**Product**
A pick-and-place case packer for wine and spirits. It takes filled bottles from a conveyor and sets them from above into open cases.

**Who needs it, and why**
We pack under contract at wineries, and build and maintain our own line equipment. Hand packing limits our lines. Our fitters must be able to repair the machine on site with stock spares.

**Volume:** 12 machines a year.

**Work**
- 18,000 bottles an hour, two shifts, 250 days a year
- Bottles: 92 mm across, 300 mm high, up to 1.6 kg, closures 30 mm across
- Cases: twelve bottles, four by three; 380 x 300 x 308 mm high, flaps folded back
- Another format may follow, without rebuilding the axes

**Lines it joins**
- Bottles arrive from the right, 1,000 mm above the floor
- Cases arrive from the right and leave on the left, at 650 mm
- The case line runs in front; centre lines are 750 mm apart

**Limits**
- 4.0 m along the line, 2.9 m deep with doors shut
- 2.8 m high, including anything that moves
- 2,500 kg
- 400 V three-phase, 8.5 kW; air at 6 bar

**Surroundings**
- Indoors, 5 to 40 °C, damp, spilt wine and broken glass

**Safety and access**
- No bottle or raised load falls when power or air fails
- A bottle that lands on an obstacle stops the machine unbroken
- Guarded all round; stop functions to ISO 13849-1, PL d
- Front access at least 1.8 m wide; the step inside carries 1,000 N

## Design

**How many bottles at once**

18,000 bottles an hour is 1,500 cases. Bottles must rise above the next 300 mm bottles in the queue, so I lift 330 mm. I lower them 675 mm, to 5 mm above the case chain, and return the same way. With two 750 mm transfers a cycle has 3.51 m of travel. I allow 1.0 s for gripping and releasing.

Two cases at a time leave 4.8 s a cycle. At 1 m/s, six starts and stops then share 0.29 s, which needs about 21 m/s². Four cases, 48 bottles, leave 9.6 s: 5.1 s for six moves, or 1.2 m/s². I take 48. The payload is 48 x 1.6 = 77 kg, for about 1.5 million cycles a year.

**Where the lift goes under a 2.8 m ceiling**

A roof gantry with a vertical slide is the obvious layout. Its slide needs 675 mm of stroke plus about 520 mm of guided length. With the head raised, its top at 2,150 mm, the slide reaches about 3,350 mm. It fails unless it telescopes.

So the lift comes first. A column at the back carries a horizontal arm, and the head's carriage runs under the arm. The arm's top rises to about 2,530 mm. The price is that the lift motor raises the arm too.

I estimate 205 kg for the arm with its drive and 120 kg for carriage and head. With bottles that is 402 kg, or 3,940 N. With the head over the cases, 1,930 N acts 1.64 m in front of the column and the arm adds its share: about 4.6 kN m. The lift blocks stand 520 mm apart, so each of four carries about 4.4 kN. I use size 25 rails and confirm their life with the supplier. A tie from the column to the top beam holds that moment with 4.6 / 2.26 = 2.0 kN, so the foot needn't.

The arm is a welded frame under a screwed cover, open below, 570 x 220 mm, with 7.94 mm sides. Where the deeper knees begin, 1,930 N at 1.41 m gives 2.7 kN m. On the two sides alone (128,000 mm³) that is 21 MPa, before the arm's own weight.

**Two belt axes**

The lift needs 402 x (9.81 + 1.2) = 4,430 N. A 15.9 N m servo through 16:1 at 95%, on pulleys with 320 mm of belt a turn, gives 4,750 N continuously, and 1.0 m/s at 3,000 rpm. A counterweight would allow a smaller motor, but its 400 kg would bring a 2,200 kg machine past the mass limit. I leave it out.

Two 50 mm belts share the load. On the 50 mm cross shaft, 9 kN of total belt pull gives 867 N m at the worse pulley, or 71 MPa before the keyseat's notch. The shaft is 42CrMo4. Two spring-applied rail brakes hold 5,000 N against 3,940 N, past belts, shaft and motor brake.

The transfer moves 197 kg and needs 240 N plus friction. A 4.8 N m servo gives 1,430 N with the same reducer and 32 mm belts. Switches slow each axis to 250 mm/s before its buffers. With its motor still carrying the weight, the lift then brings 13 J to a 150 J buffer.

**Holding a bottle with no air**

A vacuum cup on a 30 mm closure holds 707 mm² x 0.06 MPa = 42 N against 16 N of bottle. It works until the vacuum fails. I grip the neck instead. A 50 mm piston at 3 bar presses 590 N onto a waisted rubber cuff, which bows in under the finish. The valves are open when dead and sit behind a check valve, so the bottles stay held.

Each gripper hangs on a sprung stem that yields 45 mm. A stem pushed up 11 mm breaks a light beam over its row. The head comes down at 600 mm/s and should stop 22 mm later, which leaves 12 mm. Without any delay that takes 8.2 m/s², or 402 x 18 = 7.2 kN, and the servo's short peak gives 9.5 kN.

The bottles stand at 92 mm pitch, but the cases need 428 mm, with 48 mm gaps for 30 mm stop pads. Four groups therefore slide apart on two 20 mm rods, the inner ones by 30 mm and the outer by 90 mm. A centre plate halves the rods' span. Each 32 mm cylinder pushes with 480 N. A loaded group of about 33 kg at 0.2 m/s carries about 0.7 J, so the cylinders have adjustable cushions. The 10 mm lug that takes the push sees 480 x 38.7 / 667 = 28 MPa. Its sharp inner corner needs a radius, and its fatigue life is to be worked out.

**Bringing bottles and cases to the same place**

Three slat chains feed three bottle lanes, and two wider chains carry the cases. A full queue holds 29 bottles a lane, 87 in all, or 1,370 N. Sliding under the bottles and over the wear strips at 0.2 each takes 550 N. The worm gearmotor's 110 N m on a 140 mm radius gives 786 N.

A brake spaces the cases, and four stops enter the gaps. A funnel frame then dips spring fingers into the cases. The bottles press these against the walls, which squares the cases.

**Made twelve times a year**

This volume pays for almost no tooling. Frame, legs and guides are sawn and laser-cut 304, which suits wine and damp. Column and arm are painted S235 plate. Their rail tracks are ground 0.5 mm deep after welding, because laser-cut weldments aren't straight enough for rails. Most head parts are aluminium to spare the lift. Gripper sleeves are turned acetal. Only the cuff, 576 a year before spares, gets a mould. Guards are sawn 40 x 30 aluminium profile with 4 mm polycarbonate.

Motors, reducers, rails, belts, chains, cylinders, valves and electrics are bought, so a fitter can order them by size. The moulded cuffs aren't stock parts, so each machine needs a spare set; their life at 1.5 million grips a year is to be tested.

**Leads that follow three movements**

The lift motor is wired directly over trays. The transfer motor moves with the arm and gets a free hanging loop. Air and bus go on through an energy chain to valves on the carriage, which saves running twelve tubes along the arm. Short tubes loop to the stems.

**Building and mending it**

We weld and level the frame, bolt in and shim the column, fit the lift, then arm and carriage. Conveyors, centring frame, head, guards, cabinet and doors follow. The head hangs on four pillars. With the arm's cover off and the head's leads and tubes unplugged, four screws from above release it for new bushes or another format. It is 1.78 m long over its sensors and leaves through the front doors.

**Check against the brief**

- Output: 9.6 s is enough on paper, even with the head coming down at 600 mm/s; the case change is to be tested.
- Bottle, case and line sizes: met at nominal size. Lanes are 94 mm wide, so only 2 mm is left for bottle tolerance. Along a row of sixteen, a mean error of 0.5 mm puts the last neck 8 mm off its gripper. The 54 mm mouth should catch 12 mm; to be tested.
- Other formats: met for bottles up to 300 mm high, as the axes stay. At 325 mm, 30 mm of clearance takes the lift 355 mm up, onto its buffer, and the inlet window ends at 320 mm. Taller bottles need new panes and a smaller clearance, still to be set. Head, lanes and funnel are exchanged, and another case length needs new holes for the stops.
- Length 3.61 m, depth 2.63 m over the handle, height 2.53 m with the arm up: met.
- Mass: about 2,200 kg by estimate; to be weighed.
- Supply: the motors total 8.0 kW at their shafts, but lift and transfer take turns, so at most 6.5 kW turns at once. Whether losses and controls fit in the 2.0 kW left of 8.5 kW isn't shown yet; peaks are to be measured. 400 V and air at 6 bar: met.
- Surroundings: stainless frame; the drums' 6205 bearings must be ordered sealed. The return rollers' polyethylene sleeves have 2.9 mm of end play and grow about 1.2 mm from 20 to 40 °C. Column and arm depend on their paint, and the rails on their grease; to be tested. The cabinet's temperature in a 40 °C room must be calculated. Broken glass needs catch trays under the bottle lanes.
- Power or air failure: brakes and check valves are there for it; the cuffs' grip, holding time, and the drop before the brakes bite, are to be tested.
- Obstructed bottle: 33 mm used of 45 mm; to be tested with glass.
- Guarding: closed on four sides, with light curtains at the three openings. The centring frame moves 270 mm behind the case curtains, but at a light curtain ISO 13855 counts a hand at 2 m/s, which is 400 mm in the 0.2 s stop. These curtains must stand further out, on tunnels; the other reach distances are to be checked.
- PL d: two contactors and a two-channel dump valve; to be calculated and validated.
- Front access: 2.06 m between the wide-open doors, met.
- Step: 1,000 N over a 230 mm span, spread over 300 mm of 3 mm plate, gives about 125 MPa, and its 5052-H32 aluminium yields at 160 MPa or more; met there. At the plate's free ends half that width gives about 250 MPa: missed. Each end needs a bar under it, and then a test.

Two more weak spots could hurt someone and must be put right before release. The doors have switches but no guard lock. In the 0.2 s stop a hand at 1.6 m/s travels 320 mm, and the carriage comes within 315 mm of the door plane, the centring frame within 170 mm. Both doors must get locks that open only once carriage, arm and centring frame stand still, and from inside at any time. The transfer motor's lead touches the cable bar's edge, and can chafe there down to its 400 V cores. That edge must be rounded and lined with rubber.

The others stay open. The dry spread bushes slide up to 270 km a year and will wear; I must still work out when to change them. The lane photocells must get lock nuts, and laser-cut edges need deburring by hand. The model still lacks the curtain tunnels, the glass trays, the step's end bars, the radius in the lugs' corners, the door locks, the rounding and lining of the cable bar's edge, and the lock nuts.

design.py (build123d, millimetres) builds the pieces and their assembly, and ends with product, the parts list, where each made piece names the folder of its shop programs. Its other words: bodies: what moves as one, the first standing still; joins: how the copies of a body hold; joints: a tree, each at 0 in the pose drawn; stops: copies that meet at the end of a range; couples: gears, screws, belts and cables; springs: their two ends; cables: drawn only; order: each copy with the way it comes from, and how far; show: about six seconds of the product at work; carries: the load of its use; yearly: how many are made in a year; spec: the ratings, loads, sizes and flows of such a product; drives: what moves each axis; tools: tool points with their payload. Part 1 of 6:

FILE: design.py
"""Pick-and-place bottle case packer: a lift column, a transfer arm and a head of 48 tulips over two conveyors, in a guarded frame."""

import itertools
import math
from functools import cache

from build123d import *


X, Y, Z = Vector(1, 0, 0), Vector(0, 1, 0), Vector(0, 0, 1)

# Stock sheet and plate
SPRING_STRIP, GAUGE_16, GAUGE_14, GAUGE_13, GAUGE_11 = 0.76, 1.52, 1.9, 2.28, 3.04
PLATE_5, PLATE_6, PLATE_8, PLATE_10, PLATE_13, PLATE_16 = 4.76, 6.35, 7.94, 9.53, 12.7, 15.88

# Threads: ISO 261 pitches, ISO 273 clearance holes, ISO 228 G1/8
PITCH = {4: 0.7, 5: 0.8, 6: 1, 8: 1.25, 10: 1.5, 12: 1.75, 14: 2, 24: 3}
CLEAR = {4: 4.5, 5: 5.5, 6: 6.6, 8: 9, 10: 11, 12: 13.5, 14: 15.5, 16: 17.5}
G18_D, G18_PITCH = 9.73, 0.907
SENSOR_D, SENSOR_PITCH, SENSOR_THREAD, SENSOR_L = 12, 1, 45, 60
NOSE_D, NOSE_PITCH = 30, 1.5
GLAND_D, GLAND_PITCH = 25, 1.5
WASHER_T = 1.6
DOWEL_D, DOWEL_L = 6, 16  # ISO 2338 m6 in H7

# Frame
WIDTH, DEPTH, HEIGHT = 2660, 2500, 2450
TUBE, TUBE_WALL = 100, 6
BASE_Z, WAIST_Z, TOP_Z = 120, 1450, HEIGHT - TUBE / 2
DECK = BASE_Z + TUBE / 2
POST_X, INSIDE_X = (WIDTH - TUBE) / 2, WIDTH / 2 - TUBE
FLOOR_BEAM_Y = (380, 1150)
COLUMN_BEAM_Y = 2150
FOOT_STATIONS, FOOT_PAD, FOOT_CLEAR = (-950, 0, 950), (80, 70, 25), 25
LEG, LEG_WALL = 80, 6
CRUSH_D, CRUSH_BORE = 20, 13
CORNER_PLATE, WAIST_SPARE_Y = 160, (1800, 1940, 2360)
STOP_BOX, STOP_BOX_REACH, STOP_BOX_Y = (68, 56), 54, 150
TREAD_L, TREAD_W, TREAD_LIP = 2450, 430, 28
TREAD_SCREWS = [(x, y) for x in (-1155, -385, 385, 1155) for y in (20, 392)]
TREAD_RIB, TREAD_RIB_H, TREAD_PITCH, TREAD_COUNT, TREAD_FIELD_Y = (34, 6), 2, 55, (43, 6), 207
SILL_L, SILL_SECTION = 270, [(45, GAUGE_11), (-45, GAUGE_11), (-45, -22)]
CATCH_X, CATCH_Y, CATCH_HOLES = 55, 20, (-24, 24)
STRIKE = (24, 36, 2)
SILL_SCREWS = [(side * CATCH_X + x, CATCH_Y) for side in (-1, 1) for x in CATCH_HOLES]
TRAY_SECTION = [(0, 90), (0, 0), (120, 0), (120, 40)]
TRAY_Z, TRAY_SCREW_H = 2350, 70
SIDE_TRAY_L, SIDE_TRAY_Y, SIDE_TRAY_HOLES = 1600, 1300, (-700, 0, 700)
REAR_TRAY_L, REAR_TRAY_X, REAR_TRAY_HOLES = 300, -850, (-100, 100)

# Guards: a 40 x 30 profile with a groove for 4 mm panels
BAR, BAR_DEPTH, BAR_WALL = 40, 30, 2
GROOVE_W, GROOVE_DEPTH, PANEL_T, PANEL_PLAY = 4.4, 10, 4, 2
SOCKET, SPIGOT_GRIP, LINER_D, LINER_HOLE = BAR_DEPTH - 2 * BAR_WALL, 0.06, 8, 8.1
GUARD_LOW, GUARD_HIGH, FASCIA_Z = 200, 2385, 2045
GUARD_X, GUARD_FRONT, GUARD_BACK = 1255, 75, DEPTH - 75
GUARD_SCREW_Z, TOP_SCREW_X, LEFT_SCREW_Y = (400, 1150, 1980), (-1020, 1020), (600, 2000)
WINDOW_Z, GATE_Z, GATE_UPRIGHT_Y = 1635, 1420, (290, 1020, 1600)
LEFT_FRONT, LEFT_SILL_Z, LEFT_MULLION_Y = 430, 1460, 2150
FENCE_Z, FENCE_UPRIGHT_Y = 1250, 1230
FENCE_STRIP_Z, FENCE_STRIP_HOLE, FENCE_STRIP_SCREWS = (1272, 1438), 8.5, [(y, 1422) for y in range(150, DEPTH, 550)]
REAR_MULLION_X = 320
# Each opening follows what passes it, as windows of (offset from the line, width, foot, top); the goods pass the last one
CASE_INLET = [(0, 180, 180, 460), (168, 26, 338, 376), (0, 440, 435, 660), (0, 360, 630, 975)]
BOTTLE_INLET, CASE_OUTLET = [(0, 440, 785, 1005), (0, 310, 975, 1320)], [(0, 440, 585, 660), (0, 330, 630, 975)]
CURTAIN, CURTAIN_HOLES = (28, 316, 13), (-135, 135)
HINGE_X, HINGE_LEAF, HINGE_REACH, HINGE_HOLES, HINGE_SWING = 1040, 8, 22, (-15, 15), 161
HINGE_Z, HINGE_STAY = (450, 1750), (20, 50)
JAMB_X = HINGE_X + HINGE_REACH
DOOR_EDGE, DOOR_HIGH, DOOR_RAIL_Z = HINGE_X - HINGE_REACH, 2000, 850
LEFT_DOOR_OPEN, RIGHT_DOOR_OPEN = 98, 103
HANDLE_Z, HANDLE_L, HANDLE_H, HANDLE_D, HANDLE_R = 1060, 230, 60, 10, 25
INTERLOCK_X, INTERLOCK_HOLES = 115, (-15, 15)
DOOR_TAB = [(-28, -14), (68, -14), (68, 50), (42, 50), (42, 14), (-28, 14)]

# Column
COLUMN_W, COLUMN_Y, COLUMN_DEPTH = 520, 2200, 200 - PLATE_5
COLUMN_FACE, COLUMN_INSIDE, COLUMN_BOTTOM = COLUMN_Y - PLATE_13, COLUMN_W - 2 * PLATE_13, DECK + PLATE_16
COLUMN_FOOT, COLUMN_BOLT_X, COLUMN_BOLT_Y = (600, 400), 200, 150
TIE_H, TIE_BOLT_X, TIE_BOLT_Z = 70, 150, 2425
TIE_HOLE, TIE_PLATE = 22, (350, 40)
SLOT_W, SLOT_Z = 70, (1080, 1940)

# Profile rails and blocks, sizes 25 and 30 of ISO 12090
RAIL_25 = dict(w=23, h=22, screw=6, pitch=60, count=23, end=28, sink=(11, 9), block=(48, 84), height=40, holes=35, tap=8)
RAIL_30 = dict(w=28, h=26, screw=8, pitch=80, count=15, end=32, sink=(14, 12), block=(60, 97), height=45, holes=40, tap=10)
RAIL_BRAKE, RAIL_BRAKE_Z = RAIL_25 | dict(block=(70, 99)), 1930
TRACK_DEPTH, TRACK_W, BLOCK_TRACK_W, TRACK_RUN_OUT = 0.5, 52, 74, 80  # seats that are ground into the straightened weldments
DATUM_PINS, DATUM_PIN_H = (-520, 0, 520), 5  # one rail of each pair is set against these
LIFT_RAIL_X, LIFT_RAIL_Z, LIFT_BLOCK_Z = 170, 1760, (1510, 2030)
TRANSFER_RAIL_Y, TRANSFER_BLOCK_Y = 988, (1270, 1490)
LIFT_RANGE, TRANSFER_RANGE = (-355, 355), (-780, 30)
CARRY_LIFT = 330  # the carried bottles pass 30 over the next ones
BUFFER, END_BUFFER, LIFT_BUFFER_Y = dict(d=40, h=25, stud=8), dict(d=50, h=50, stud=10), 27
SLOW_ZONE = 65  # so far before each buffer a switch brings the axis down to 250 mm/s, which takes 45 mm

# Arm
ARM_W, ARM_H, ARM_Z, ARM_NOSE = 570, 220, 1950, 392
ARM_INSIDE = ARM_W - 2 * PLATE_8
LIFT_TRACK_Y, TRANSFER_TRACK_Z = COLUMN_FACE + TRACK_DEPTH, ARM_Z + TRACK_DEPTH
SLIDE_BACK = LIFT_TRACK_Y - RAIL_25["height"] + TRACK_DEPTH
ARM_ROOT = SLIDE_BACK - PLATE_16
SLIDE_BOTTOM, KNEE = 1450, (25, 170)  # the sides run down the slide as knees
RAIL_BAR_W, RAIL_BAR_H = 60, 15
TRANSFER_RAIL_X = (ARM_INSIDE - RAIL_BAR_W) / 2
MID_RIB_Y, COVER_SCREW_X = 1750, 200
COVER_SECTION = [(ARM_ROOT - ARM_NOSE - 12, GAUGE_16), (-2, GAUGE_16), (-2, -ARM_H)]
ARM_TIE, BUFFER_LUG = 40, (50, 78)
ARM_SIDE_SCREWS = [(560, 2000), (900, 2000)]
CARRIAGE_TOP = TRANSFER_TRACK_Z - RAIL_30["height"]
CARRIAGE_Z, CARRIAGE_W, CARRIAGE_Y = CARRIAGE_TOP - PLATE_16, 560, (1095, 1540)

# Belt drives of lift and transfer: AT10, 32 teeth
PULLEY_D, BELT_BACK, BELT_X, BELT_LEAD = 100, 2.5, 65, 320
LIFT_BELT_W, TRANSFER_BELT_W, LIFT_CENTRES, TRANSFER_CENTRES = 50, 32, 1390, 1490
TONGUE_L, TONGUE_W, TONGUE_H, TONGUE_HOLES = 100, 50, 90, (-32, 0, 32)
LIFT_TONGUE_Z, TRANSFER_TONGUE_Y = 1510, 1480
CLAMP_BASE_W, CLAMP_L, CLAMP_W, CLAMP_T = 220, 200, 75, 15
CLAMP_HOLES = [(x, y) for x in (-75, -25, 25, 75) for y in (-29.5, 29.5)]
LIFT_LIMITS = [(-228, SLIDE_BOTTOM + end - side * SLOW_ZONE) for end, side in zip(LIFT_RANGE, (-1, 1))]
TRANSFER_LIMITS = [(TRANSFER_TONGUE_Y + end + side * (CLAMP_L / 2 - SLOW_ZONE), 2001) for end, side in zip(TRANSFER_RANGE, (-1, 1))]
BELT_OFFSET = TONGUE_H + PLATE_13 + BELT_BACK + PULLEY_D / 2
LIFT_SHAFT_Y, LIFT_SHAFT_Z = SLIDE_BACK + BELT_OFFSET, 2340
TRANSFER_SHAFT_Y, TRANSFER_SHAFT_Z = 2020, CARRIAGE_TOP + BELT_OFFSET
CROSS_SHAFT_D, SHAFT_FILLET = 50, 2  # 9 kN of belt pull bend it by 71 MPa between its two bearings
PULLEY_FLANGE_D, PULLEY_HUB_D = PULLEY_D + 6, 80
SERVO_RATIO, SERVO_BORE, SERVO_SLEEVE_D, SERVO_SLEEVE, SERVO_CAP_D = 16, 40, 60, (5, 170), 55
SERVO_STAND_OFF, SERVO_EYE, SERVO_EYE_L = 14, (160, -78), 28
SERVO_AXIS, SERVO_KEY_AT, SERVO_KEY_L, PULLEY_KEY_L = 95, 60, 80, 90
LIFT_MOTOR_L, TRANSFER_MOTOR_L = 290, 200
IDLER_L, IDLER_AXLE_L, IDLER_REACH, FORK_X, TENSION_X = 200, 280, 90, 105, 127
BALL_BORE, BALL_RACE, BALL_D, BALL_W, BALL_GRIP = 25, 33.6, 52, 15, 0.02  # bearing 6205 in N7, on k6
AXLE_D, DRUM_BORE, CAP_D, CAP_T = 30, 44, 38, 5
FRONT_RIB_Y = TRANSFER_SHAFT_Y - TRANSFER_CENTRES - IDLER_REACH
KEYS = {25: (8, 7, 4), 30: (8, 7, 4), 40: (12, 8, 5), 50: (14, 9, 5.5)}  # DIN 6885 by shaft: width, height, depth in the shaft
UCFL206 = dict(bore=30, bolts=117, bolt=14, hole=16, ear=15.5, w=80, flange=13, boss=31, ring=44, length=40, grub=6)
UCFL210 = dict(bore=50, bolts=157, bolt=16, hole=19, ear=20, w=115, flange=15, boss=40, ring=63, length=55, grub=10)

# Head
CASE_Y, BOTTLE_Y = 550, 1300
HEAD_L, HEAD_TOP, HEAD_BEAM, HEAD_BEAM_Y, HEAD_END_H = 1750, 1820, (40, 80, 4), 180, 180
HEAD_INSIDE, CHEEK_L = HEAD_BEAM_Y - HEAD_BEAM[0] / 2, 60
PILLAR_X, PILLAR_D, PILLAR_SPIGOT, PILLAR_ACCESS_D = 190, 36, 16, 18
ROD_D, ROD_Y, ROD_Z, ROD_BUSH_D, ROD_BUSH_L = 20, 140, 1685, 23, 30
ROD_LEAD_IN, ROD_PLAY, ROD_BUSH_GRIP = 1.5, 0.2, 0.06  # pressing takes the grip off the play, and leaves 0.14
COLLAR_D, COLLAR_L = 40, 20
BOTTLE_D, CASE = 92, (380, 300, 308)  # litre bottles 300 high, twelve to a case whose flaps are folded back
STEM_PITCH, ROW_PITCH, CASE_GAP = BOTTLE_D, BOTTLE_D + 6, 60
GROUP_COLUMNS, ROWS = [(k - 1.5) * STEM_PITCH for k in range(4)], (-ROW_PITCH, 0, ROW_PITCH)
INNER_STROKE, OUTER_STROKE = CASE_GAP / 2, CASE_GAP * 3 / 2
CARRIER_W, CARRIER_L, CARRIER_H, CARRIER_WEB, CARRIER_BOSS, CARRIER_R, CARRIER_Z = 50, 320, 100, 25, 40, 3, 1620
CARRIER_TAP_DEPTH, CARRIER_DOWELS, CARRIER_DOWEL_DEPTH = 12, [(15, -ROD_Y), (15, ROD_Y)], (11, 13)  # reamed, drilled
GROUP_Z, GROUP_WEB = CARRIER_Z + CARRIER_H, 44
DOWEL_SLOT_L, DOWEL_SLOT_W = 8, DOWEL_D + 0.04  # a sliding fit across
CYLINDER_Y, CYLINDER_Z, CYLINDER_D, CYLINDER_DEAD = 125, 1775, 38, 95
EAR_X, EAR_SCREW_Z = 4 * STEM_PITCH, (-22, 22)
LUG_X, LUG_W, LUG_FOOT, LUG_H, LUG_T, LUG_EYE, LUG_HOLES = -100, 40, 40, 65, 10, CLEAR[10], [(28, -10), (28, 10)]
SPREAD_REACH, COUPLER_D, COUPLER_L = 2 * STEM_PITCH + LUG_X + PLATE_10 / 2, 28, 55
SPREAD_ROD_L = SPREAD_REACH - COUPLER_L
HEAD_WINDOW_Z = (-120, -40)
MANIFOLD, MANIFOLD_HOLES, MANIFOLD_PORT_X, MANIFOLD_PITCH = (32, 204, 24), (-93, 93), 8, 28

# Stem and tulip
MOUTH_Z, TULIP_D, TULIP_H = 1265, 60, 80
CUFF_SEAT, CUFF_H, CUFF_D, CUFF_WAIST, CUFF_WALL, CUFF_HOLE = 9, 46.5, 46, 41, 4, 18
PISTON_BORE, PISTON_H, PISTON_SKIRT, PISTON_STROKE, SEAL_BORE, SEAL_Z = 50, 11, 3, 10, 40, (3, 8.5)
PLUG_BORE, PLUG_H, PLUG_BOSS = 52, 9, 22
O_RING_BORE, O_RING_CORD, O_RING_GROOVE = 48, 2.5, 3.3
O_RING_LEAD_IN, O_RING_LEAD_ANGLE = 2, 20  # ISO 3601-2; at the top of the sleeve, and again under the snap ring's groove
O_RING_MOUTH = PLUG_BORE + 2 * O_RING_LEAD_IN * math.tan(math.radians(O_RING_LEAD_ANGLE))
SNAP_GROOVE_D, SNAP_GROOVE_W = 55, 2.15  # DIN 472, 52 x 2
CUFF_PRELOAD = 0.5
PISTON_Z = CUFF_SEAT + CUFF_H - CUFF_PRELOAD
PLUG_Z = PISTON_Z + PISTON_H
STEM_D, STEM_BORE, STEM_NECK, STEM_BODY, STEM_THREAD, STEM_THREAD_L = 20, 6, 14, 185, 12, 13
STEM_RELIEF, G18_DEPTH, STEM_GUIDE, STEM_GIVE = (9.6, 3), (9, 12), 16, 45  # a stem gives 10 more than a neck enters its tulip
STEM_BUSH_D, STEM_BUSH_FLANGE, STEM_BUSH_L = 18, (30, 14), 27
STEM_PLAY, STEM_BUSH_GRIP = 0.25, 0.08  # pressing closes the bush by 0.085 and anodising adds 0.02 to the neck: 0.14 is left
STEM_Z = MOUTH_Z + TULIP_H
STEM_L = CARRIER_Z + STEM_BUSH_L - STEM_Z
SPRING_D, SPRING_WIRE, SPRING_COILS, SPRING_FREE = 20, 1.6, 12, 95
SPRING_L = CARRIER_Z - STEM_BUSH_FLANGE[1] - STEM_Z - STEM_BODY
FITTING_H, FITTING_PORT = 22, (16, 15)
JAM_BEAM_Z, JAM_BEAM_HOLE = STEM_Z + STEM_L + FITTING_H + 8, 16  # a light beam runs over each row of stems

# Conveyors; heights count from the top of the chain
CASE_TOP, BOTTLE_TOP = 650, 1000
CONVEYOR_W, SIDE_TOP, SIDE_BOTTOM, SIDE_FLANGE = 420, -5, -205, 30
CONVEYOR_INSIDE = CONVEYOR_W - 2 * GAUGE_11
SIDE_SECTION = [(0, SIDE_TOP), (0, SIDE_BOTTOM), (SIDE_FLANGE, SIDE_BOTTOM)]
SPLICE_X, CASE_END, BOTTLE_END = (-725, 825), 1370, 1930
SPLICE_REACH, SPLICE_BOLT_Z, SPLICE_Z = 35, (-35, -95, -155), (-172, -18)
DRIVE_MEMBER_X, MAIN_MEMBER_X, CASE_MEMBER_X, BOTTLE_MEMBER_X = -930, (-450, 120, 685), (950,), (950, 1760)
MEMBER_BOLT_Z, MEMBER_Z = (-35, -80), (-95, -18)
MAIN_SPARE_X, BOTTLE_SPARE_X, SPARE_Z = (-255, 485), (1700,), (-28, -62)
STOP_BOX_HOLES = [(0, z - sum(SPARE_Z) / 2) for z in SPARE_Z]
ROLLER_Z, ROLLER_D, ROLLER_BORE, ROLLER_ROD = -165, 50, 20.6, 20
ROLLER_L = 411  # the polyethylene sleeves keep end play between the sides when they are warm
SNUB_Z, SNUB_D, SAG_Z, SAG_R = -190, 100, -194, 400  # behind a wide first roller the chain hangs slack, which takes up heat and wear
CHAIN_T, CHAIN_HINGE, CHAIN_PITCH, CASE_CHAIN_W, BOTTLE_CHAIN_W, CHAIN_TRACK = 4, (42, 9.5), 38.1, 190.5, 82.5, 44  # slat-top chain 820
LANE_Y = [(k - 1.5) * ROW_PITCH for k in range(4)]
STRIP_W, STRIP_H, STRIP_START, STRIP_SINK, STRIP_SCREW_Y, STRIP_GROOVE = ROW_PITCH - CHAIN_TRACK, 20, -1100, 16, 13, (4.8, 4.5)
BEARER = (40, 20, 2)  # a steel tube under each strip: full lanes bend it by under 0.4
BEARER_Z = -CHAIN_T - STRIP_H - BEARER[1]
DRIVE_X, TAIL_D, TAIL_L, TAIL_BACK = -1130, 132, 390, 75
SPROCKET_TEETH, SPROCKET_D, SPROCKET_W = 23, 286, 25  # the pins run on 280, and the slats lie 3 further out
SPROCKET_PITCH_D = CHAIN_PITCH / math.sin(math.pi / SPROCKET_TEETH)
DRIVE_Z, TAIL_Z = -CHAIN_T - SPROCKET_D / 2, -CHAIN_T - TAIL_D / 2
DRIVE_PLATE = [(SPLICE_X[0], SIDE_TOP), (-1170, SIDE_TOP), (-1325, -110), (-1325, -330), (-950, -330), (-830, SIDE_BOTTOM), (SPLICE_X[0], SIDE_BOTTOM)]
LEG_HEAD, LEG_HEAD_HOLES, DRIVE_HEAD_Z, TAIL_HEAD_Z = (100, 15), (-30, 30), -310, -182
WORM_BORE, WORM_CENTRES, WORM_SLEEVE, WORM_HALF, WORM_Y = 25, 63, 56, 50, -CONVEYOR_W / 2 - 103
TORQUE_ARM, WORM_KEY_L, SPROCKET_KEY_L = (-140, -110), 63, 250
STOP_Z, STOP_REACH, STOP_PAD = 35, 28, (30, 28)
HOME_SENSOR = (28, 75)  # beside each stop, it sees the nose of the case that has come home
BRAKE_X, BRAKE_Z, BRAKE_STROKE, BRAKE_PAD = 1020, 105, 25, (50, 30)
OUTLET_ROLLER_D, OUTLET_ROLLERS = 40, [(-1245 - 45 * k, -21 - k) for k in range(3)]  # they carry a full case from the chain through the guard
ROLLER_CHEEK, ROLLER_CHEEK_BOLTS = [(-1220, -8), (-1350, -8), (-1350, -40), (-1305, -130), (-1275, -130), (-1220, -95)], [(-1290, -115), (-1235, -80)]
DEAD_PLATE, DEAD_PLATE_SCREWS = (-40, 45), (-30, -10)  # from the end of the bottle conveyor; the slats' corners swing past its nose

# Case guides and bottle lanes
GUIDE_GAP, GUIDE_RAIL, GUIDE_Z, GUIDE_HOLE = CASE[1] + 6, (10, 50), (778, 810), 16
FLARE_X, FLARE_L, FLARE_ANGLE, FLARE_R = 1232, 95, 17, 25  # each rail opens 28 toward the inlet
HANGER, HANGER_Z, YOKE_Z, YOKE_H, YOKE_LEG = 32, (735, 1205), 1165, 50, 60
REBATE_W, REBATE_DEPTH = YOKE_H + 0.3, 4  # the hanger straddles its yoke, so that it can't swing
HANGER_X = INSIDE_X - PLATE_6 - HANGER / 2 + REBATE_DEPTH
YOKE_FRONT, YOKE_HOLES, LEFT_YOKE_Y = 290, (-25, 25), (590, 1200)
YOKE_KNOB = (LEFT_YOKE_Y[1], YOKE_HOLES[1])
RIGHT_YOKE_Y = (550, 840)
KNOB_X, LEVER_X, KNOB_Z, PHOTOCELL_DROP = (-955, -705, 75, 570, 955), -1100, 768, 42
PHOTOCELL_X = (LEVER_X, *KNOB_X)
DIVIDER, DIVIDER_X, DIVIDER_Z = (4, 60), (-1045, 1925), 1015
LANE_FOOT_X, LANE_FOOT_H = range(-1000, 1761, 690), 23
BRIDGE_X, BRIDGE_Z, BRIDGE_L, BRIDGE_ARM, LANE_HANGER_W, LANE_HANGER_EYE = 1020, 1375, 640, (10, 50), 30, 20.5
SPACER_D, THIN_SPACER_D, SPACER_BORE = 38, 25, 21
LANE_STOP_X, LANE_STOP, LANE_STOP_HOLE = -7.5 * STEM_PITCH - BOTTLE_D / 2, (30, 60), 10
SENSOR_RAIL_L, SENSOR_RAIL_H, TABLE_REACH = 410, 105, 25
QUEUE_X, QUEUE_BAR_W = 12.5 * STEM_PITCH, 30  # over the 21st bottle: its cap stands here only if the lane is full and none has fallen

# Centring frame
CENTRING_X, CENTRING_Z, CENTRING_BAR, CENTRING_BAR_Y, CENTRING_STROKE = 1060, 985, (12, 50), 350, 200
CENTRING_PLATE = [(300, 1055), (300, 958), (380, 958), (380, 1095), (170, 1110), (85, 1160), (85, 1560), (60, 1560), (60, 1715)]
SLED_Z, SLED_L, SLED_HOLES = 1645, 140, [(y, z) for y in (-18, 18) for z in (-50, 50)]
BARREL, BARREL_L, BARREL_HOLES, SLED_FACE = 54, 560, [(x, y) for x in (-19, 19) for y in (-19, 19)], 52
BARREL_X, BARREL_Z = CENTRING_X + PLATE_6 + SLED_FACE, WAIST_Z + TUBE / 2 + PLATE_10
CASE_PITCH = 4 * STEM_PITCH + CASE_GAP
STOP_X = [(k - 1.5) * CASE_PITCH - (CASE[0] + STOP_PAD[0]) / 2 for k in range(4)]
FUNNEL_X, FUNNEL_Y, FUNNEL_Z = 890, CASE[1] / 2 - 3, CASE_TOP + CASE[2] + 2
FUNNEL_SECTION, RIDGE_SECTION = [(0, 0), (0, 28), (-13, 41)], [(27, 0), (0, 27), (-27, 0)]
FINGER_SECTION, FINGER_W, FINGER_LIP = [(10, -75), (0, 0), (-14, 14)], 30, 1.7  # the tips find a case that stands 9 off
BAR_KNOB_X, HOLD_PORT_Z, HOLD_VALVE = (-710, 880), 20, (22, 34)

# Cabinet, about the bottom of its back wall's front edge
CABINET_D, CABINET_W, CABINET_H, CABINET_Z, CABINET_RETURN = 270, 405, 1020, 1445, 60
CABINET_SECTION = [(-CABINET_D, CABINET_RETURN), (-CABINET_D, 0), (0, 0), (0, CABINET_W), (-CABINET_D, CABINET_W), (-CABINET_D, CABINET_W - CABINET_RETURN)]
CABINET_BOLTS = [(y, z) for y in (130, 250) for z in (25, 975)]
FAN = dict(z=875, cut=(125, 125), holes=[(-69, -69), (69, 69)])
GRILLE, FAN_HOOD, AIR_INLET_Y = 156, 18, 215
ISOLATOR = dict(z=320, cut=(44, 70), holes=[(0, -62), (0, 62)])
OUTLET = dict(z=92, cut=(60, 60), holes=[(-46, -52), (46, 52)])
ENTRY = dict(y=230, z=868, cut=(200, 50), holes=[(-111, 0), (111, 0)])
ENTRY_PORTS = [(u, v) for v in (12, -12) for u in (-60, -36, -12, 12, 36, 60)] + [(-84, 12), (-84, -12), (84, 12), (84, -12)]
CHASSIS_SECTION, CHASSIS_Z = [(-137, 16), (-137, 0), (137, 0), (137, 16)], (50, 842)
DIN_Z, DIN_L, DIN_HOLES = (115, 250, 445), 260, (-122, 122)  # the inverters have 80 free above and below
AMPLIFIER_Z, AMPLIFIER_H, AMPLIFIER_X = 705, 230, (-70, 25)
RESISTOR, RESISTOR_Z = (90, 100), 200  # it hangs outside, on the rear wall, and keeps its heat there
DOOR_LAP, CABINET_LIP, GASKET = 14, 25, (12, 6)  # the door laps over returns and lips, and squeezes its gasket by 26%
CABINET_HINGE_Z, CABINET_HINGE_Y = (55, 965), CABINET_W - CABINET_RETURN + DOOR_LAP + 1
DOOR_FACE = -CABINET_D - PLATE_6
DOOR_BACK = DOOR_FACE + GAUGE_14
DOOR_CLAMP, DOOR_RIB, CAM_NOTCH = (298, 560), (28, 950), (15, 100)
DOOR_RIB_Y = (68, 320)
TOUCH_PANEL, TOUCH_Z, STOP_BUTTON_Z, LOCK_Y, LOCK_Z, PANEL_HOLE = (220, 290), 255, 55, 87, 510, 22.3

# Air
VALVES, VALVE_HOLES, HEAD_VALVES_Y = (300, 60, 55), (-140, 140), 1130
FRAME_VALVES_Z, AIR_UNIT_Z, AIR_UNIT_HOLES = 500, 350, (-50, 60)
DUMP_VALVE = (66, 62, 76)

# Energy chains
ANCHOR_Y, ANCHOR_Z, ANCHOR_L, ANCHOR_HOLES, ANCHOR_DROP, ANCHOR_REACH = (960, 1540), 2120, 60, (-16, 16), 36, 125
CABLE_BAR, CABLE_BAR_Y = (345, 36), 1800
ANCHOR_SECTION = [(-ANCHOR_REACH - 63, -ANCHOR_DROP), (0, -ANCHOR_DROP), (0, 14)]
CHAIN_X, TOW_Y, CHAIN_END_HOLES, CHAIN_END = -ARM_W / 2 - ANCHOR_REACH, 1290, 100, (84, 50, 34)


# ---------------------------------------------------------------- Features
# Each adds to, or cuts from, the piece that is being built. Across an axis, points are (y, z), (x, z) or (x, y).

CUT = Mode.SUBTRACT
AXES = {"X": X, "Y": Y, "Z": Z}
CENTRE = [(0, 0)]


def mid(size, centre=0):
    return centre - size / 2, centre + size / 2


def both(value):
    return -value, value


def grid(us, vs):
    return [(u, v) for u in us for v in vs]


def shifted(points, du, dv):
    return [(u + du, v + dv) for u, v in points]


def across(axis, level):
    return {"X": Plane.YZ.offset(level), "Y": Plane.XZ.offset(-level), "Z": Plane.XY.offset(level)}[axis]


def pull(sketch, axis, span, mode):
    extrude(sketch.sketch, abs(span[1] - span[0]), dir=AXES[axis], mode=mode)


def pad(axis, us, vs, span, r=0, mode=Mode.ADD, spots=CENTRE):
    """A rectangle with corners of radius r, extruded over span."""
    with BuildSketch(across(axis, min(span))) as sketch, Locations(shifted(spots, sum(us) / 2, sum(vs) / 2)):
        w, h = abs(us[1] - us[0]), abs(vs[1] - vs[0])
        RectangleRounded(w, h, r) if r else Rectangle(w, h)
    pull(sketch, axis, span, mode)


def block(xs, ys, zs, r=0, mode=Mode.ADD, spots=CENTRE):
    pad("Z", xs, ys, zs, r, mode, spots)


def prism(axis, outline, span, r=0, mode=Mode.ADD):
    with BuildSketch(across(axis, min(span))) as sketch:
        Polygon(*outline, align=None)
        if r:
            fillet(sketch.vertices(), r)
    pull(sketch, axis, span, mode)


def boss(axis, d, span, spots=CENTRE, mode=Mode.ADD):
    if spots:
        with BuildSketch(across(axis, min(span))) as sketch, Locations(spots):
            Circle(d / 2)
        pull(sketch, axis, span, mode)


def holes(axis, d, span, spots=CENTRE):
    boss(axis, d, span, spots, CUT)


def obround(axis, length, width, span, spots=CENTRE, angle=0, mode=CUT):
    with BuildSketch(across(axis, min(span))) as sketch, Locations(spots):
        SlotOverall(length, width, rotation=angle)
    pull(sketch, axis, span, mode)


def hexagon(flats, span, mode=Mode.ADD):
    with BuildSketch(across("Z", min(span))) as sketch:
        RegularPolygon(flats / 2, 6, major_radius=False)
    pull(sketch, "Z", span, mode)


def turned(profile, mode=Mode.ADD):
    """A profile of (radius, z), revolved about Z."""
    with BuildSketch(Plane.XZ) as sketch:
        Polygon(*profile, align=None)
    revolve(sketch.sketch, Axis.Z, mode=mode)


@cache
def blind_thread(size, depth):
    """The room of a blind tapped hole: the thread, three pitches of core hole and the drill's point."""
    core, floor = (size - PITCH[size]) / 2, depth + 3 * PITCH[size]
    with BuildPart() as room:
        turned([(0, 0), (size / 2, 0), (size / 2, depth), (core, depth), (core, floor), (0, floor + 0.6 * core)])
    return room.part


def tapped(axis, size, mouth, depth, spots=CENTRE):
    """Blind tapped holes from the face at mouth; a negative depth runs against the axis."""
    way = AXES[axis] * math.copysign(1, depth)
    with Locations([Plane(across(axis, mouth).from_local_coords(spot), z_dir=way) for spot in spots]):
        add(blind_thread(size, abs(depth)), mode=CUT)


def tapped_ends(axis, size, length, depth, spots=CENTRE):
    for side in both(1):
        tapped(axis, size, side * length / 2, -side * depth, spots)


def box_tube(axis, w, h, wall, span, r=0):
    pad(axis, mid(w), mid(h), span, r)
    pad(axis, mid(w - 2 * wall), mid(h - 2 * wall), span, max(r - wall, 0), CUT)


def bend_radius(thickness):
    return math.ceil((4 if thickness == SPRING_STRIP else 1.3) * thickness)


def folded(axis, section, thickness, span):
    """Sheet bent along the axis; section is its outer face, turning left at each bend."""
    corners = [Vector(point) for point in section]
    normals = [Z.cross(b - a).normalized() for a, b in zip(corners, corners[1:])]
    inner = [p + (m + n) * (thickness / (1 + m.dot(n))) for p, m, n in zip(corners, normals[:1] + normals, normals + normals[-1:])]
    with BuildSketch(across(axis, min(span))) as sketch:
        with BuildLine():
            FilletPolyline(*corners, radius=bend_radius(thickness) + thickness)
            FilletPolyline(*inner, radius=bend_radius(thickness))
            Line(corners[0], inner[0])
            Line(corners[-1], inner[-1])
        make_face()
    pull(sketch, axis, span, Mode.ADD)


def wrapped(axis, wheels, span, mode=Mode.ADD):
    """What a belt encloses, anticlockwise round wheels of (u, v, radius); a negative radius bears on its back."""
    runs = []
    for (*a, ra), (*b, rb) in zip(wheels, wheels[1:] + wheels[:1]):
        line = Vector(b) - Vector(a)
        way = line.normalized().rotate(Axis.Z, math.degrees(math.asin((ra - rb) / line.length)))
        runs.append((Vector(a) + way.cross(Z) * ra, Vector(b) + way.cross(Z) * rb, way))
    with BuildSketch(across(axis, min(span))) as sketch:
        with BuildLine():
            for (start, end, way), (onward, _, _) in zip(runs, runs[1:] + runs[:1]):
                Line(start, end)
                TangentArc(end, onward, tangent=way)
        make_face()
    pull(sketch, axis, span, mode)


def band(axis, wheels, thickness, width):
    wrapped(axis, [(u, v, r + thickness if r > 0 else r) for u, v, r in wheels], mid(width))
    wrapped(axis, [(u, v, r if r > 0 else r - thickness) for u, v, r in wheels], mid(width), CUT)


def key_top(d):
    return d / 2 - KEYS[d][2] + KEYS[d][1]


def keyseats(d, length, stations):
    """DIN 6885 seats on the +X side of a shaft along Z."""
    obround("X", length, KEYS[d][0], (d / 2 - KEYS[d][2], d / 2), grid([0], stations), 90)


def keyed_bore(d, span):
    holes("Z", d, span)
    block((0, key_top(d) + 0.3), mid(KEYS[d][0]), span, mode=CUT)


def rail_stations(rail, centre=0):
    return [centre + (k - (rail["count"] - 1) / 2) * rail["pitch"] for k in range(rail["count"])]


def rail_length(rail):
    return (rail["count"] - 1) * rail["pitch"] + 2 * rail["end"]


def datum_pins(rail, x, centre):
    return [(x - (rail["w"] + DOWEL_D) / 2, centre + station) for station in DATUM_PINS]


def block_holes(rail, xs, ys):
    return [spot for x, y in grid(xs, ys) for spot in grid(mid(rail["holes"], x), mid(rail["holes"], y))]


# ---------------------------------------------------------------- Frame
# Beams lie along X about their middle, the outer face toward -Y.

OUTER_WALL, INNER_WALL = (-TUBE / 2, TUBE_WALL - TUBE / 2), (TUBE / 2 - TUBE_WALL, TUBE / 2)
POST_L = HEIGHT - TUBE - DECK


def frame_tube(length, mitred=False):
    box_tube("X", TUBE, TUBE, TUBE_WALL, mid(length), 2 * TUBE_WALL)
    if mitred:
        for side in both(1):
            split(bisect_by=Plane((side * (length - TUBE) / 2, 0, 0), z_dir=(-side, -1, 0)))


def along_left_beam(spots, level):
    return [(DEPTH / 2 - y, z - level) for y, z in spots]


def make_base_front_beam():
    with BuildPart() as beam:
        frame_tube(WIDTH, mitred=True)
        screws = [(x, y) for x, y in TREAD_SCREWS if y < TUBE] + SILL_SCREWS
        holes("Z", 6, INNER_WALL, shifted(screws, 0, -TUBE / 2))
    return beam.part


def make_base_rear_beam():
    with BuildPart() as beam:
        frame_tube(WIDTH, mitred=True)
        holes("Z", CRUSH_D, mid(TUBE), grid(both(COLUMN_BOLT_X), [0]))
    return beam.part


def make_base_side_beam():
    with BuildPart() as beam:
        frame_tube(DEPTH, mitred=True)
        holes("Z", FOOT_CLEAR, OUTER_WALL, grid(FOOT_STATIONS, [0]))
    return beam.part


def make_top_front_beam():
    with BuildPart() as beam:
        frame_tube(WIDTH, mitred=True)
        holes("Y", 6, OUTER_WALL, grid(TOP_SCREW_X, [GUARD_HIGH - TOP_Z]))
    return beam.part


def make_top_rear_beam():
    with BuildPart() as beam:
        frame_tube(WIDTH, mitred=True)
        holes("Y", CRUSH_D, mid(TUBE), grid(both(TIE_BOLT_X), [TIE_BOLT_Z - TOP_Z]))
        holes("Y", 6, INNER_WALL, shifted(grid(REAR_TRAY_HOLES, [TRAY_SCREW_H]), -REAR_TRAY_X, TRAY_Z - TOP_Z))
    return beam.part


def make_top_right_beam():
    with BuildPart() as beam:
        frame_tube(DEPTH, mitred=True)
    return beam.part


def make_top_left_beam():
    with BuildPart() as beam:
        frame_tube(DEPTH, mitred=True)
        holes("Y", 6, OUTER_WALL, along_left_beam(grid(LEFT_SCREW_Y, [GUARD_HIGH]), TOP_Z))
        holes("Y", 6, OUTER_WALL, along_left_beam(CABINET_BOLTS[1::2], TOP_Z - CABINET_Z))
        holes("Y", 6, INNER_WALL, along_left_beam(shifted(grid(SIDE_TRAY_HOLES, [TRAY_SCREW_H]), SIDE_TRAY_Y, TRAY_Z), TOP_Z))
    return beam.part


def make_left_waist_beam():
    with BuildPart() as beam:
        frame_tube(DEPTH - 2 * TUBE)
        holes("Y", 6, OUTER_WALL, along_left_beam(grid(LEFT_SCREW_Y, [LEFT_SILL_Z]) + FENCE_STRIP_SCREWS, WAIST_Z))
        holes("Y", 6, OUTER_WALL, along_left_beam(CABINET_BOLTS[::2], WAIST_Z - CABINET_Z))
        holes("Y", 6, INNER_WALL, along_left_beam(grid(LEFT_YOKE_Y, YOKE_HOLES), 0))
        holes("Y", 12, INNER_WALL, along_left_beam(grid(WAIST_SPARE_Y, [0]), 0))  # for format parts
    return beam.part


def make_right_waist_beam():
    with BuildPart() as beam:
        frame_tube(DEPTH - 2 * TUBE)
        holes("Y", 6, INNER_WALL, shifted(grid(RIGHT_YOKE_Y, YOKE_HOLES), -DEPTH / 2, 0))
        holes("Y", 8, INNER_WALL, shifted(STOP_BOX_HOLES, STOP_BOX_Y - DEPTH / 2, 0))
    return beam.part


def make_tread_beam():
    with BuildPart() as beam:
        frame_tube(2 * INSIDE_X)
        holes("Z", 6, INNER_WALL, [(x, y - FLOOR_BEAM_Y[0]) for x, y in TREAD_SCREWS if y > TUBE])
    return beam.part


def make_floor_beam():
    with BuildPart() as beam:
        frame_tube(2 * INSIDE_X)
    return beam.part


def make_column_beam():
    with BuildPart() as beam:
        frame_tube(2 * INSIDE_X)
        holes("Z", CRUSH_D, mid(TUBE), grid(both(COLUMN_BOLT_X), [0]))
    return beam.part


def make_post():
    heights = [z - DECK for z in GUARD_SCREW_Z]
    with BuildPart() as post:
        box_tube("Z", TUBE, TUBE, TUBE_WALL, (0, POST_L), 2 * TUBE_WALL)
        holes("Y", 6, OUTER_WALL, grid([GUARD_X - POST_X], heights))
        holes("X", 6, INNER_WALL, grid([GUARD_FRONT - TUBE / 2], heights))
    return post.part


def sleeve(d, bore, length):
    with BuildPart() as tube:
        boss("Z", d, mid(length))
        holes("Z", bore, mid(length))
    return tube.part


def make_crush_sleeve():
    """Welded through a beam where a bolt passes."""
    return sleeve(CRUSH_D, CRUSH_BORE, TUBE)


def make_foot_pad():
    with BuildPart() as plate:
        block(mid(FOOT_PAD[0]), mid(FOOT_PAD[1]), (0, FOOT_PAD[2]))
        holes("Z", 24, (0, FOOT_PAD[2]))
    return plate.part


def make_corner_plate():
    """Welded over a mitre of the top frame."""
    edge = TUBE / 2 - 2 * TUBE_WALL
    with BuildPart() as plate:
        block((edge - CORNER_PLATE, edge), (-edge, CORNER_PLATE - edge), (0, PLATE_6), r=5)
    return plate.part


def conveyor_leg(head_z, wall=OUTER_WALL, screw_z=()):
    with BuildPart() as leg:
        box_tube("Z", LEG, LEG, LEG_WALL, (0, head_z - LEG_HEAD[1] / 2 - DECK), 2 * LEG_WALL)
        holes("X", 6, wall, [(0, z - DECK) for z in screw_z])
    return leg.part


def make_case_drive_leg():
    return conveyor_leg(CASE_TOP + DRIVE_HEAD_Z)


def make_case_tail_leg():
    return conveyor_leg(CASE_TOP + TAIL_HEAD_Z, mid(LEG), [AIR_UNIT_Z + z for z in AIR_UNIT_HOLES])


def make_bottle_drive_leg():
    return conveyor_leg(BOTTLE_TOP + DRIVE_HEAD_Z)


def make_bottle_tail_leg():
    return conveyor_leg(BOTTLE_TOP + TAIL_HEAD_Z, (-LEG / 2, 0), [FRAME_VALVES_Z + z for z in VALVE_HOLES])


def make_leg_head():
    with BuildPart() as bar:
        pad("Y", mid(LEG_HEAD[0]), mid(LEG_HEAD[1]), mid(CONVEYOR_INSIDE))
        tapped_ends("Y", 8, CONVEYOR_INSIDE, 20, grid(LEG_HEAD_HOLES, [0]))
    return bar.part


def make_bridge_arm():
    with BuildPart() as bar:
        pad("X", mid(BRIDGE_ARM[0]), mid(BRIDGE_ARM[1]), (-BRIDGE_ARM[1] / 2, WIDTH / 2 - BRIDGE_X - 15))
        holes("Y", CLEAR[8], mid(BRIDGE_ARM[0]))
        tapped("Z", 5, BRIDGE_ARM[1] / 2, -12, [(QUEUE_X - BRIDGE_X, 0)])
    return bar.part


def make_hinge_stay():
    """Runs from the post to the back of a jamb and takes the hinge's screws, so that a door can't twist its jamb."""
    with BuildPart() as bar:
        pad("X", mid(HINGE_STAY[0]), mid(HINGE_STAY[1]), (-BAR / 2, INSIDE_X - JAMB_X))
        holes("Y", 6, mid(HINGE_STAY[0]), grid([0], HINGE_HOLES))
    return bar.part


def make_barrel_shelf():
    with BuildPart() as plate:
        block((-BARREL / 2 - 8, WIDTH / 2 - BARREL_X - 20), mid(100), (0, PLATE_10), r=5)
        holes("Z", CLEAR[6], (0, PLATE_10), BARREL_HOLES)
    return plate.part


def tread_ribs():
    """Middle and angle of each raised rib."""
    (columns, rows), step = TREAD_COUNT, TREAD_PITCH
    return [((i - (columns - 1) / 2) * step, TREAD_FIELD_Y + (j - (rows - 1) / 2) * step, 45 if (i + j) % 2 else 135) for j in range(rows) for i in range(columns)]


TREAD_SECTION = [(0, 0), (TREAD_W, 0), (TREAD_W, TREAD_LIP)]


def make_tread_plate():
    with BuildPart() as rib:
        with BuildSketch():
            SlotOverall(TREAD_RIB[0] + 2 * TREAD_RIB_H, TREAD_RIB[1] + 2 * TREAD_RIB_H)
        extrude(amount=TREAD_RIB_H, taper=45)
    with BuildPart() as plate:
        folded("X", TREAD_SECTION, GAUGE_11, mid(TREAD_L))
        holes("Z", CLEAR[6], (0, GAUGE_11), TREAD_SCREWS + SILL_SCREWS)
        for level, mode in ((GAUGE_11, Mode.ADD), (0, CUT)):
            with Locations([Location((x, y, level), angle) for x, y, angle in tread_ribs()]):
                add(rib.part, mode=mode)
    return plate.part


def make_sill_plate():
    with BuildPart() as plate:
        folded("X", SILL_SECTION, GAUGE_11, mid(SILL_L))
        holes("Z", CLEAR[6], (0, GAUGE_11), SILL_SCREWS)
    return plate.part


def cable_tray(length, stations):
    with BuildPart() as tray:
        folded("X", TRAY_SECTION, GAUGE_16, mid(length))
        holes("Y", CLEAR[6], (0, GAUGE_16), grid(stations, [TRAY_SCREW_H]))
        obround("Z", 60, 8, (0, GAUGE_16), grid(range(50 - length // 2, length // 2, 200), [60]), 90)  # for cable ties
    return tray.part


def make_side_tray():
    return cable_tray(SIDE_TRAY_L, SIDE_TRAY_HOLES)


def make_rear_tray():
    return cable_tray(REAR_TRAY_L, REAR_TRAY_HOLES)


# ---------------------------------------------------------------- Guards and doors
# A bar lies along X between two nodes of its frame, the first at the origin; stations count as the nodes do.

EDGE, FACE, LIP = BAR / 2, BAR_DEPTH / 2, GROOVE_W / 2
FLOOR, VOID_Y, VOID_Z, FIN_Z = EDGE - GROOVE_DEPTH, EDGE - BAR_WALL, FACE - BAR_WALL, LIP + BAR_WALL
GROOVED_SIDE = [(EDGE - 1, -FACE), (EDGE, 1 - FACE), (EDGE, -LIP), (FLOOR, -LIP), (FLOOR, LIP), (EDGE, LIP), (EDGE, FACE - 1), (EDGE - 1, FACE)]
FIN_VOID = [(FLOOR, FIN_Z), (VOID_Y, FIN_Z), (VOID_Y, VOID_Z), (FLOOR, VOID_Z)]
PORT_D, PORT_THREAD_L, ACCESS_D, MID_SEAT = 5, 20, 11, 5
HALF_VOID = [(FLOOR - BAR_WALL, FIN_Z), (VOID_Y, FIN_Z), (VOID_Y, VOID_Z), (BAR_WALL / 2, VOID_Z), (BAR_WALL / 2, MID_SEAT), (MID_SEAT, MID_SEAT)]
EDGE_PROFILE = dict(outline=GROOVED_SIDE + [(-y, -z) for y, z in GROOVED_SIDE if abs(z) > LIP],
                    holes=[[(-VOID_Y, -VOID_Z), (SOCKET - VOID_Y, -VOID_Z), (SOCKET - VOID_Y, VOID_Z), (-VOID_Y, VOID_Z)], FIN_VOID, [(y, -z) for y, z in FIN_VOID]])
MID_PROFILE = dict(outline=GROOVED_SIDE + [(-y, -z) for y, z in GROOVED_SIDE],
                   holes=[[(side * y, z) for y, z in HALF_VOID] + [(side * y, -z) for y, z in HALF_VOID[::-1]] for side in both(1)])
HINGE_STATIONS = [z + dz for z, dz in grid(HINGE_Z, HINGE_HOLES)]
HANDLE_STATIONS = mid(HANDLE_L, HANDLE_Z)


def guard_bar(profile, start, end, cross=(), face=()):
    """cross: screws into the ends of bars that butt against the +Y side; face: sleeved screws through the bar's depth."""
    span = (EDGE, end - start - EDGE)
    cross, face = shifted(grid(cross, [0]), -start, 0), shifted(grid(face, [0]), -start, 0)
    with BuildPart() as bar:
        prism("X", profile["outline"], span)
        for void in profile["holes"]:
            prism("X", void, span, mode=CUT)
        if profile is MID_PROFILE:
            holes("X", PORT_D, span)
            holes("X", 6, (span[0], span[0] + PORT_THREAD_L))
            holes("X", 6, (span[1] - PORT_THREAD_L, span[1]))
        holes("Y", CLEAR[6], mid(BAR), cross)
        holes("Y", ACCESS_D, (-EDGE, -MID_SEAT), cross)
        holes("Z", LINER_HOLE, mid(BAR_DEPTH), face)
    return bar.part


def make_front_stile():
    return guard_bar(EDGE_PROFILE, GUARD_LOW, GUARD_HIGH, cross=[FASCIA_Z], face=GUARD_SCREW_Z)


def make_front_top_bar():
    return guard_bar(EDGE_PROFILE, -GUARD_X, GUARD_X, cross=[0], face=TOP_SCREW_X)


def make_front_foot_bar():
    return guard_bar(EDGE_PROFILE, JAMB_X - BAR, GUARD_X, cross=[JAMB_X])

def make_fascia_bar():
    switches = [x + dx for x, dx in grid(both(INTERLOCK_X), INTERLOCK_HOLES)]
    blank = guard_bar(MID_PROFILE, -GUARD_X, GUARD_X, cross=both(JAMB_X), face=switches)
    with BuildPart() as bar:
        add(blank)
        holes("Y", CLEAR[6], mid(BAR), [(GUARD_X, 0)])  # the mullion stands on the other side
        holes("Y", ACCESS_D, (MID_SEAT, EDGE), [(GUARD_X, 0)])
    return bar.part


def make_fascia_mullion():
    return guard_bar(MID_PROFILE, FASCIA_Z, GUARD_HIGH)


def make_jamb():
    return guard_bar(MID_PROFILE, GUARD_LOW, FASCIA_Z, face=HINGE_STATIONS)


def make_door_hinge_stile():
    return guard_bar(EDGE_PROFILE, GUARD_LOW, DOOR_HIGH, cross=[DOOR_RAIL_Z], face=HINGE_STATIONS)


def make_door_plain_stile():
    return guard_bar(EDGE_PROFILE, GUARD_LOW, DOOR_HIGH, cross=[DOOR_RAIL_Z])


def make_door_handle_stile():
    return guard_bar(EDGE_PROFILE, GUARD_LOW, DOOR_HIGH, cross=[DOOR_RAIL_Z], face=HANDLE_STATIONS)


def make_door_top_bar():
    return guard_bar(EDGE_PROFILE, HINGE_REACH, DOOR_EDGE, face=[HINGE_X - INTERLOCK_X + dx for dx in INTERLOCK_HOLES])


def make_door_bottom_bar():
    return guard_bar(EDGE_PROFILE, HINGE_REACH, DOOR_EDGE)


def make_door_middle_bar():
    return guard_bar(MID_PROFILE, HINGE_REACH, DOOR_EDGE)


def make_right_upper_stile():
    return guard_bar(EDGE_PROFILE, GATE_Z, GUARD_HIGH, cross=[WINDOW_Z, FASCIA_Z], face=GUARD_SCREW_Z[2:])


def make_right_lower_stile():
    return guard_bar(EDGE_PROFILE, GUARD_LOW, GATE_Z, face=GUARD_SCREW_Z[:2])


def make_right_top_bar():
    return guard_bar(EDGE_PROFILE, GUARD_FRONT, GUARD_BACK)


def make_right_middle_bar():
    return guard_bar(MID_PROFILE, GUARD_FRONT, GUARD_BACK)


def make_right_gate_bar():
    return guard_bar(EDGE_PROFILE, GUARD_FRONT, GUARD_BACK, cross=GATE_UPRIGHT_Y)


def make_right_upright():
    return guard_bar(MID_PROFILE, GUARD_LOW, GATE_Z)


def make_left_upper_stile():
    return guard_bar(EDGE_PROFILE, LEFT_SILL_Z, GUARD_HIGH)


def make_left_upper_bar():
    return guard_bar(EDGE_PROFILE, LEFT_FRONT, GUARD_BACK, cross=[LEFT_MULLION_Y], face=LEFT_SCREW_Y)


def make_left_mullion():
    return guard_bar(MID_PROFILE, LEFT_SILL_Z, GUARD_HIGH)


def make_fence_stile():
    return guard_bar(EDGE_PROFILE, GUARD_LOW, FENCE_Z, face=GUARD_SCREW_Z[:2])


def make_fence_bar():
    return guard_bar(EDGE_PROFILE, GUARD_FRONT, GUARD_BACK, cross=[FENCE_UPRIGHT_Y])


def make_fence_upright():
    return guard_bar(MID_PROFILE, GUARD_LOW, FENCE_Z)


def make_rear_stile():
    return guard_bar(EDGE_PROFILE, GUARD_LOW, GUARD_HIGH, face=GUARD_SCREW_Z)


def make_rear_bar():
    return guard_bar(EDGE_PROFILE, -GUARD_X, GUARD_X, cross=both(REAR_MULLION_X))


def make_rear_mullion():
    return guard_bar(MID_PROFILE, GUARD_LOW, GUARD_HIGH)


def curtain_spots(line, opening):
    """The middles of the light curtain's two bars, which flank the window for the goods."""
    _, width, _, top = opening[-1]
    return grid(mid(width + CURTAIN[0] + 4, line), [top + 3 - CURTAIN[1] / 2])


def curtain_screws(line, opening):
    return [(u, v + dv) for u, v in curtain_spots(line, opening) for dv in CURTAIN_HOLES]


def guard_panel(us, vs, line=None, opening=(), seat=FLOOR):
    """Fills the field between four nodes, the lower left one at the origin; it stands on the floor of the lower groove."""
    edge = FLOOR + PANEL_PLAY
    with BuildPart() as panel:
        block((edge, us[1] - us[0] - edge), (seat, vs[1] - vs[0] - edge), mid(PANEL_T))
        for offset, width, foot, top in opening:
            block(mid(width, line + offset - us[0]), (foot - vs[0], top - vs[0]), mid(PANEL_T), 12, CUT)
        if opening:
            holes("Z", CLEAR[4], mid(PANEL_T), shifted(curtain_screws(line, opening), -us[0], -vs[0]))
    return panel.part


def make_case_inlet_pane():
    return guard_panel(GATE_UPRIGHT_Y[:2], (GUARD_LOW, GATE_Z), CASE_Y, CASE_INLET)


def make_bottle_inlet_pane():
    return guard_panel(GATE_UPRIGHT_Y[1:], (GUARD_LOW, GATE_Z), BOTTLE_Y, BOTTLE_INLET)


def make_case_outlet_pane():
    return guard_panel((GUARD_FRONT, FENCE_UPRIGHT_Y), (GUARD_LOW, FENCE_Z), CASE_Y, CASE_OUTLET)


def make_right_waist_pane():
    """Stands on the plain back of the gate bar."""
    return guard_panel((GUARD_FRONT, GUARD_BACK), (GATE_Z, WINDOW_Z), seat=EDGE)


def make_fascia_panel():
    return guard_panel((0, GUARD_X), (FASCIA_Z, GUARD_HIGH))


def make_jamb_panel():
    return guard_panel((JAMB_X, GUARD_X), (GUARD_LOW, FASCIA_Z))


def make_door_pane():
    return guard_panel((HINGE_REACH, DOOR_EDGE), (DOOR_RAIL_Z, DOOR_HIGH))


def make_door_panel():
    return guard_panel((HINGE_REACH, DOOR_EDGE), (GUARD_LOW, DOOR_RAIL_Z))


def make_right_fascia_panel():
    return guard_panel((GUARD_FRONT, GUARD_BACK), (FASCIA_Z, GUARD_HIGH))


def make_right_middle_panel():
    return guard_panel((GUARD_FRONT, GUARD_BACK), (WINDOW_Z, FASCIA_Z))


def make_right_front_panel():
    return guard_panel((GUARD_FRONT, GATE_UPRIGHT_Y[0]), (GUARD_LOW, GATE_Z))


def make_right_rear_panel():
    return guard_panel((GATE_UPRIGHT_Y[-1], GUARD_BACK), (GUARD_LOW, GATE_Z))


def make_left_pane():
    return guard_panel((LEFT_FRONT, LEFT_MULLION_Y), (LEFT_SILL_Z, GUARD_HIGH))


def make_left_panel():
    return guard_panel((LEFT_MULLION_Y, GUARD_BACK), (LEFT_SILL_Z, GUARD_HIGH))


def make_fence_pane():
    return guard_panel((FENCE_UPRIGHT_Y, GUARD_BACK), (GUARD_LOW, FENCE_Z))


def make_fence_strip():
    """Keeps an arm out of the slot between the fence and the waist beam; it grows in its wide holes."""
    with BuildPart() as strip:
        pad("X", (GUARD_FRONT - EDGE, GUARD_BACK + EDGE), FENCE_STRIP_Z, (-PANEL_T, 0))
        holes("X", FENCE_STRIP_HOLE, (-PANEL_T, 0), FENCE_STRIP_SCREWS)
    return strip.part


def make_rear_pane():
    return guard_panel((REAR_MULLION_X, GUARD_X), (GUARD_LOW, GUARD_HIGH))


def make_rear_middle_pane():
    return guard_panel(both(REAR_MULLION_X), (GUARD_LOW, GUARD_HIGH))


def make_bow_handle():
    with BuildPart() as handle:
        with BuildLine(Plane.XZ) as bow:
            FilletPolyline((-HANDLE_L / 2, 0), (-HANDLE_L / 2, HANDLE_H), (HANDLE_L / 2, HANDLE_H), (HANDLE_L / 2, 0), radius=HANDLE_R)
        with BuildSketch(), Locations((-HANDLE_L / 2, 0)):
            Circle(HANDLE_D / 2)
        sweep(path=bow.wire())
        tapped("Z", 6, 0, 12, grid(mid(HANDLE_L), [0]))
    return handle.part


def make_door_tab():
    """Lies on the fascia bar when the left door is shut, so that its top corner can't be pushed in."""
    with BuildPart() as tab:
        prism("Z", DOOR_TAB, (0, GAUGE_11), r=4)
        holes("Z", CLEAR[6], (0, GAUGE_11), grid(INTERLOCK_HOLES, [0]))
    return tab.part


# ---------------------------------------------------------------- Column, arm and their drives

COLUMN_H = HEIGHT - COLUMN_BOTTOM
TENSION_HOLES = grid(both(TENSION_X), [0])
TIE_HOLES = grid(both(TIE_BOLT_X), [0])
# The ground tracks, each as its spans in X, Y and Z
COLUMN_TRACKS = [(mid(TRACK_W, x), (0, TRACK_DEPTH), (LIFT_RAIL_Z - rail_length(RAIL_25) / 2 - TRACK_RUN_OUT - COLUMN_BOTTOM, COLUMN_H)) for x in both(LIFT_RAIL_X)]
SLIDE_TRACKS = [(mid(BLOCK_TRACK_W, x), (PLATE_16 - TRACK_DEPTH, PLATE_16), (SLIDE_BOTTOM - ARM_Z, ARM_H)) for x in both(LIFT_RAIL_X)]
SEAT_TRACK = (mid(TRACK_W), (0, TRANSFER_RAIL_Y + rail_length(RAIL_30) / 2 + TRACK_RUN_OUT - ARM_NOSE), (0, TRACK_DEPTH))
COLUMN_PINS, SEAT_PINS = datum_pins(RAIL_25, -LIFT_RAIL_X, LIFT_RAIL_Z - COLUMN_BOTTOM), datum_pins(RAIL_30, 0, TRANSFER_RAIL_Y - ARM_NOSE)


def make_column_foot():
    with BuildPart() as plate:
        block(mid(COLUMN_FOOT[0]), mid(COLUMN_FOOT[1]), (0, PLATE_16), r=15)
        holes("Z", CLEAR[12], (0, PLATE_16), grid(both(COLUMN_BOLT_X), both(COLUMN_BOLT_Y)))
    return plate.part


def make_column_face():
    with BuildPart() as plate:
        pad("Y", mid(COLUMN_W), (0, COLUMN_H), (0, PLATE_13))
        pad("Y", mid(SLOT_W), [z - COLUMN_BOTTOM for z in SLOT_Z], (0, PLATE_13), 25, CUT)
        holes("Y", SENSOR_D, (0, PLATE_13), shifted(LIFT_LIMITS, 0, -COLUMN_BOTTOM))
        holes("Y", RAIL_25["screw"], (0, PLATE_13), grid(both(LIFT_RAIL_X), rail_stations(RAIL_25, LIFT_RAIL_Z - COLUMN_BOTTOM)))
        holes("Y", DOWEL_D, (0, PLATE_13), COLUMN_PINS)
        for track in COLUMN_TRACKS:
            block(*track, mode=CUT)
    return plate.part
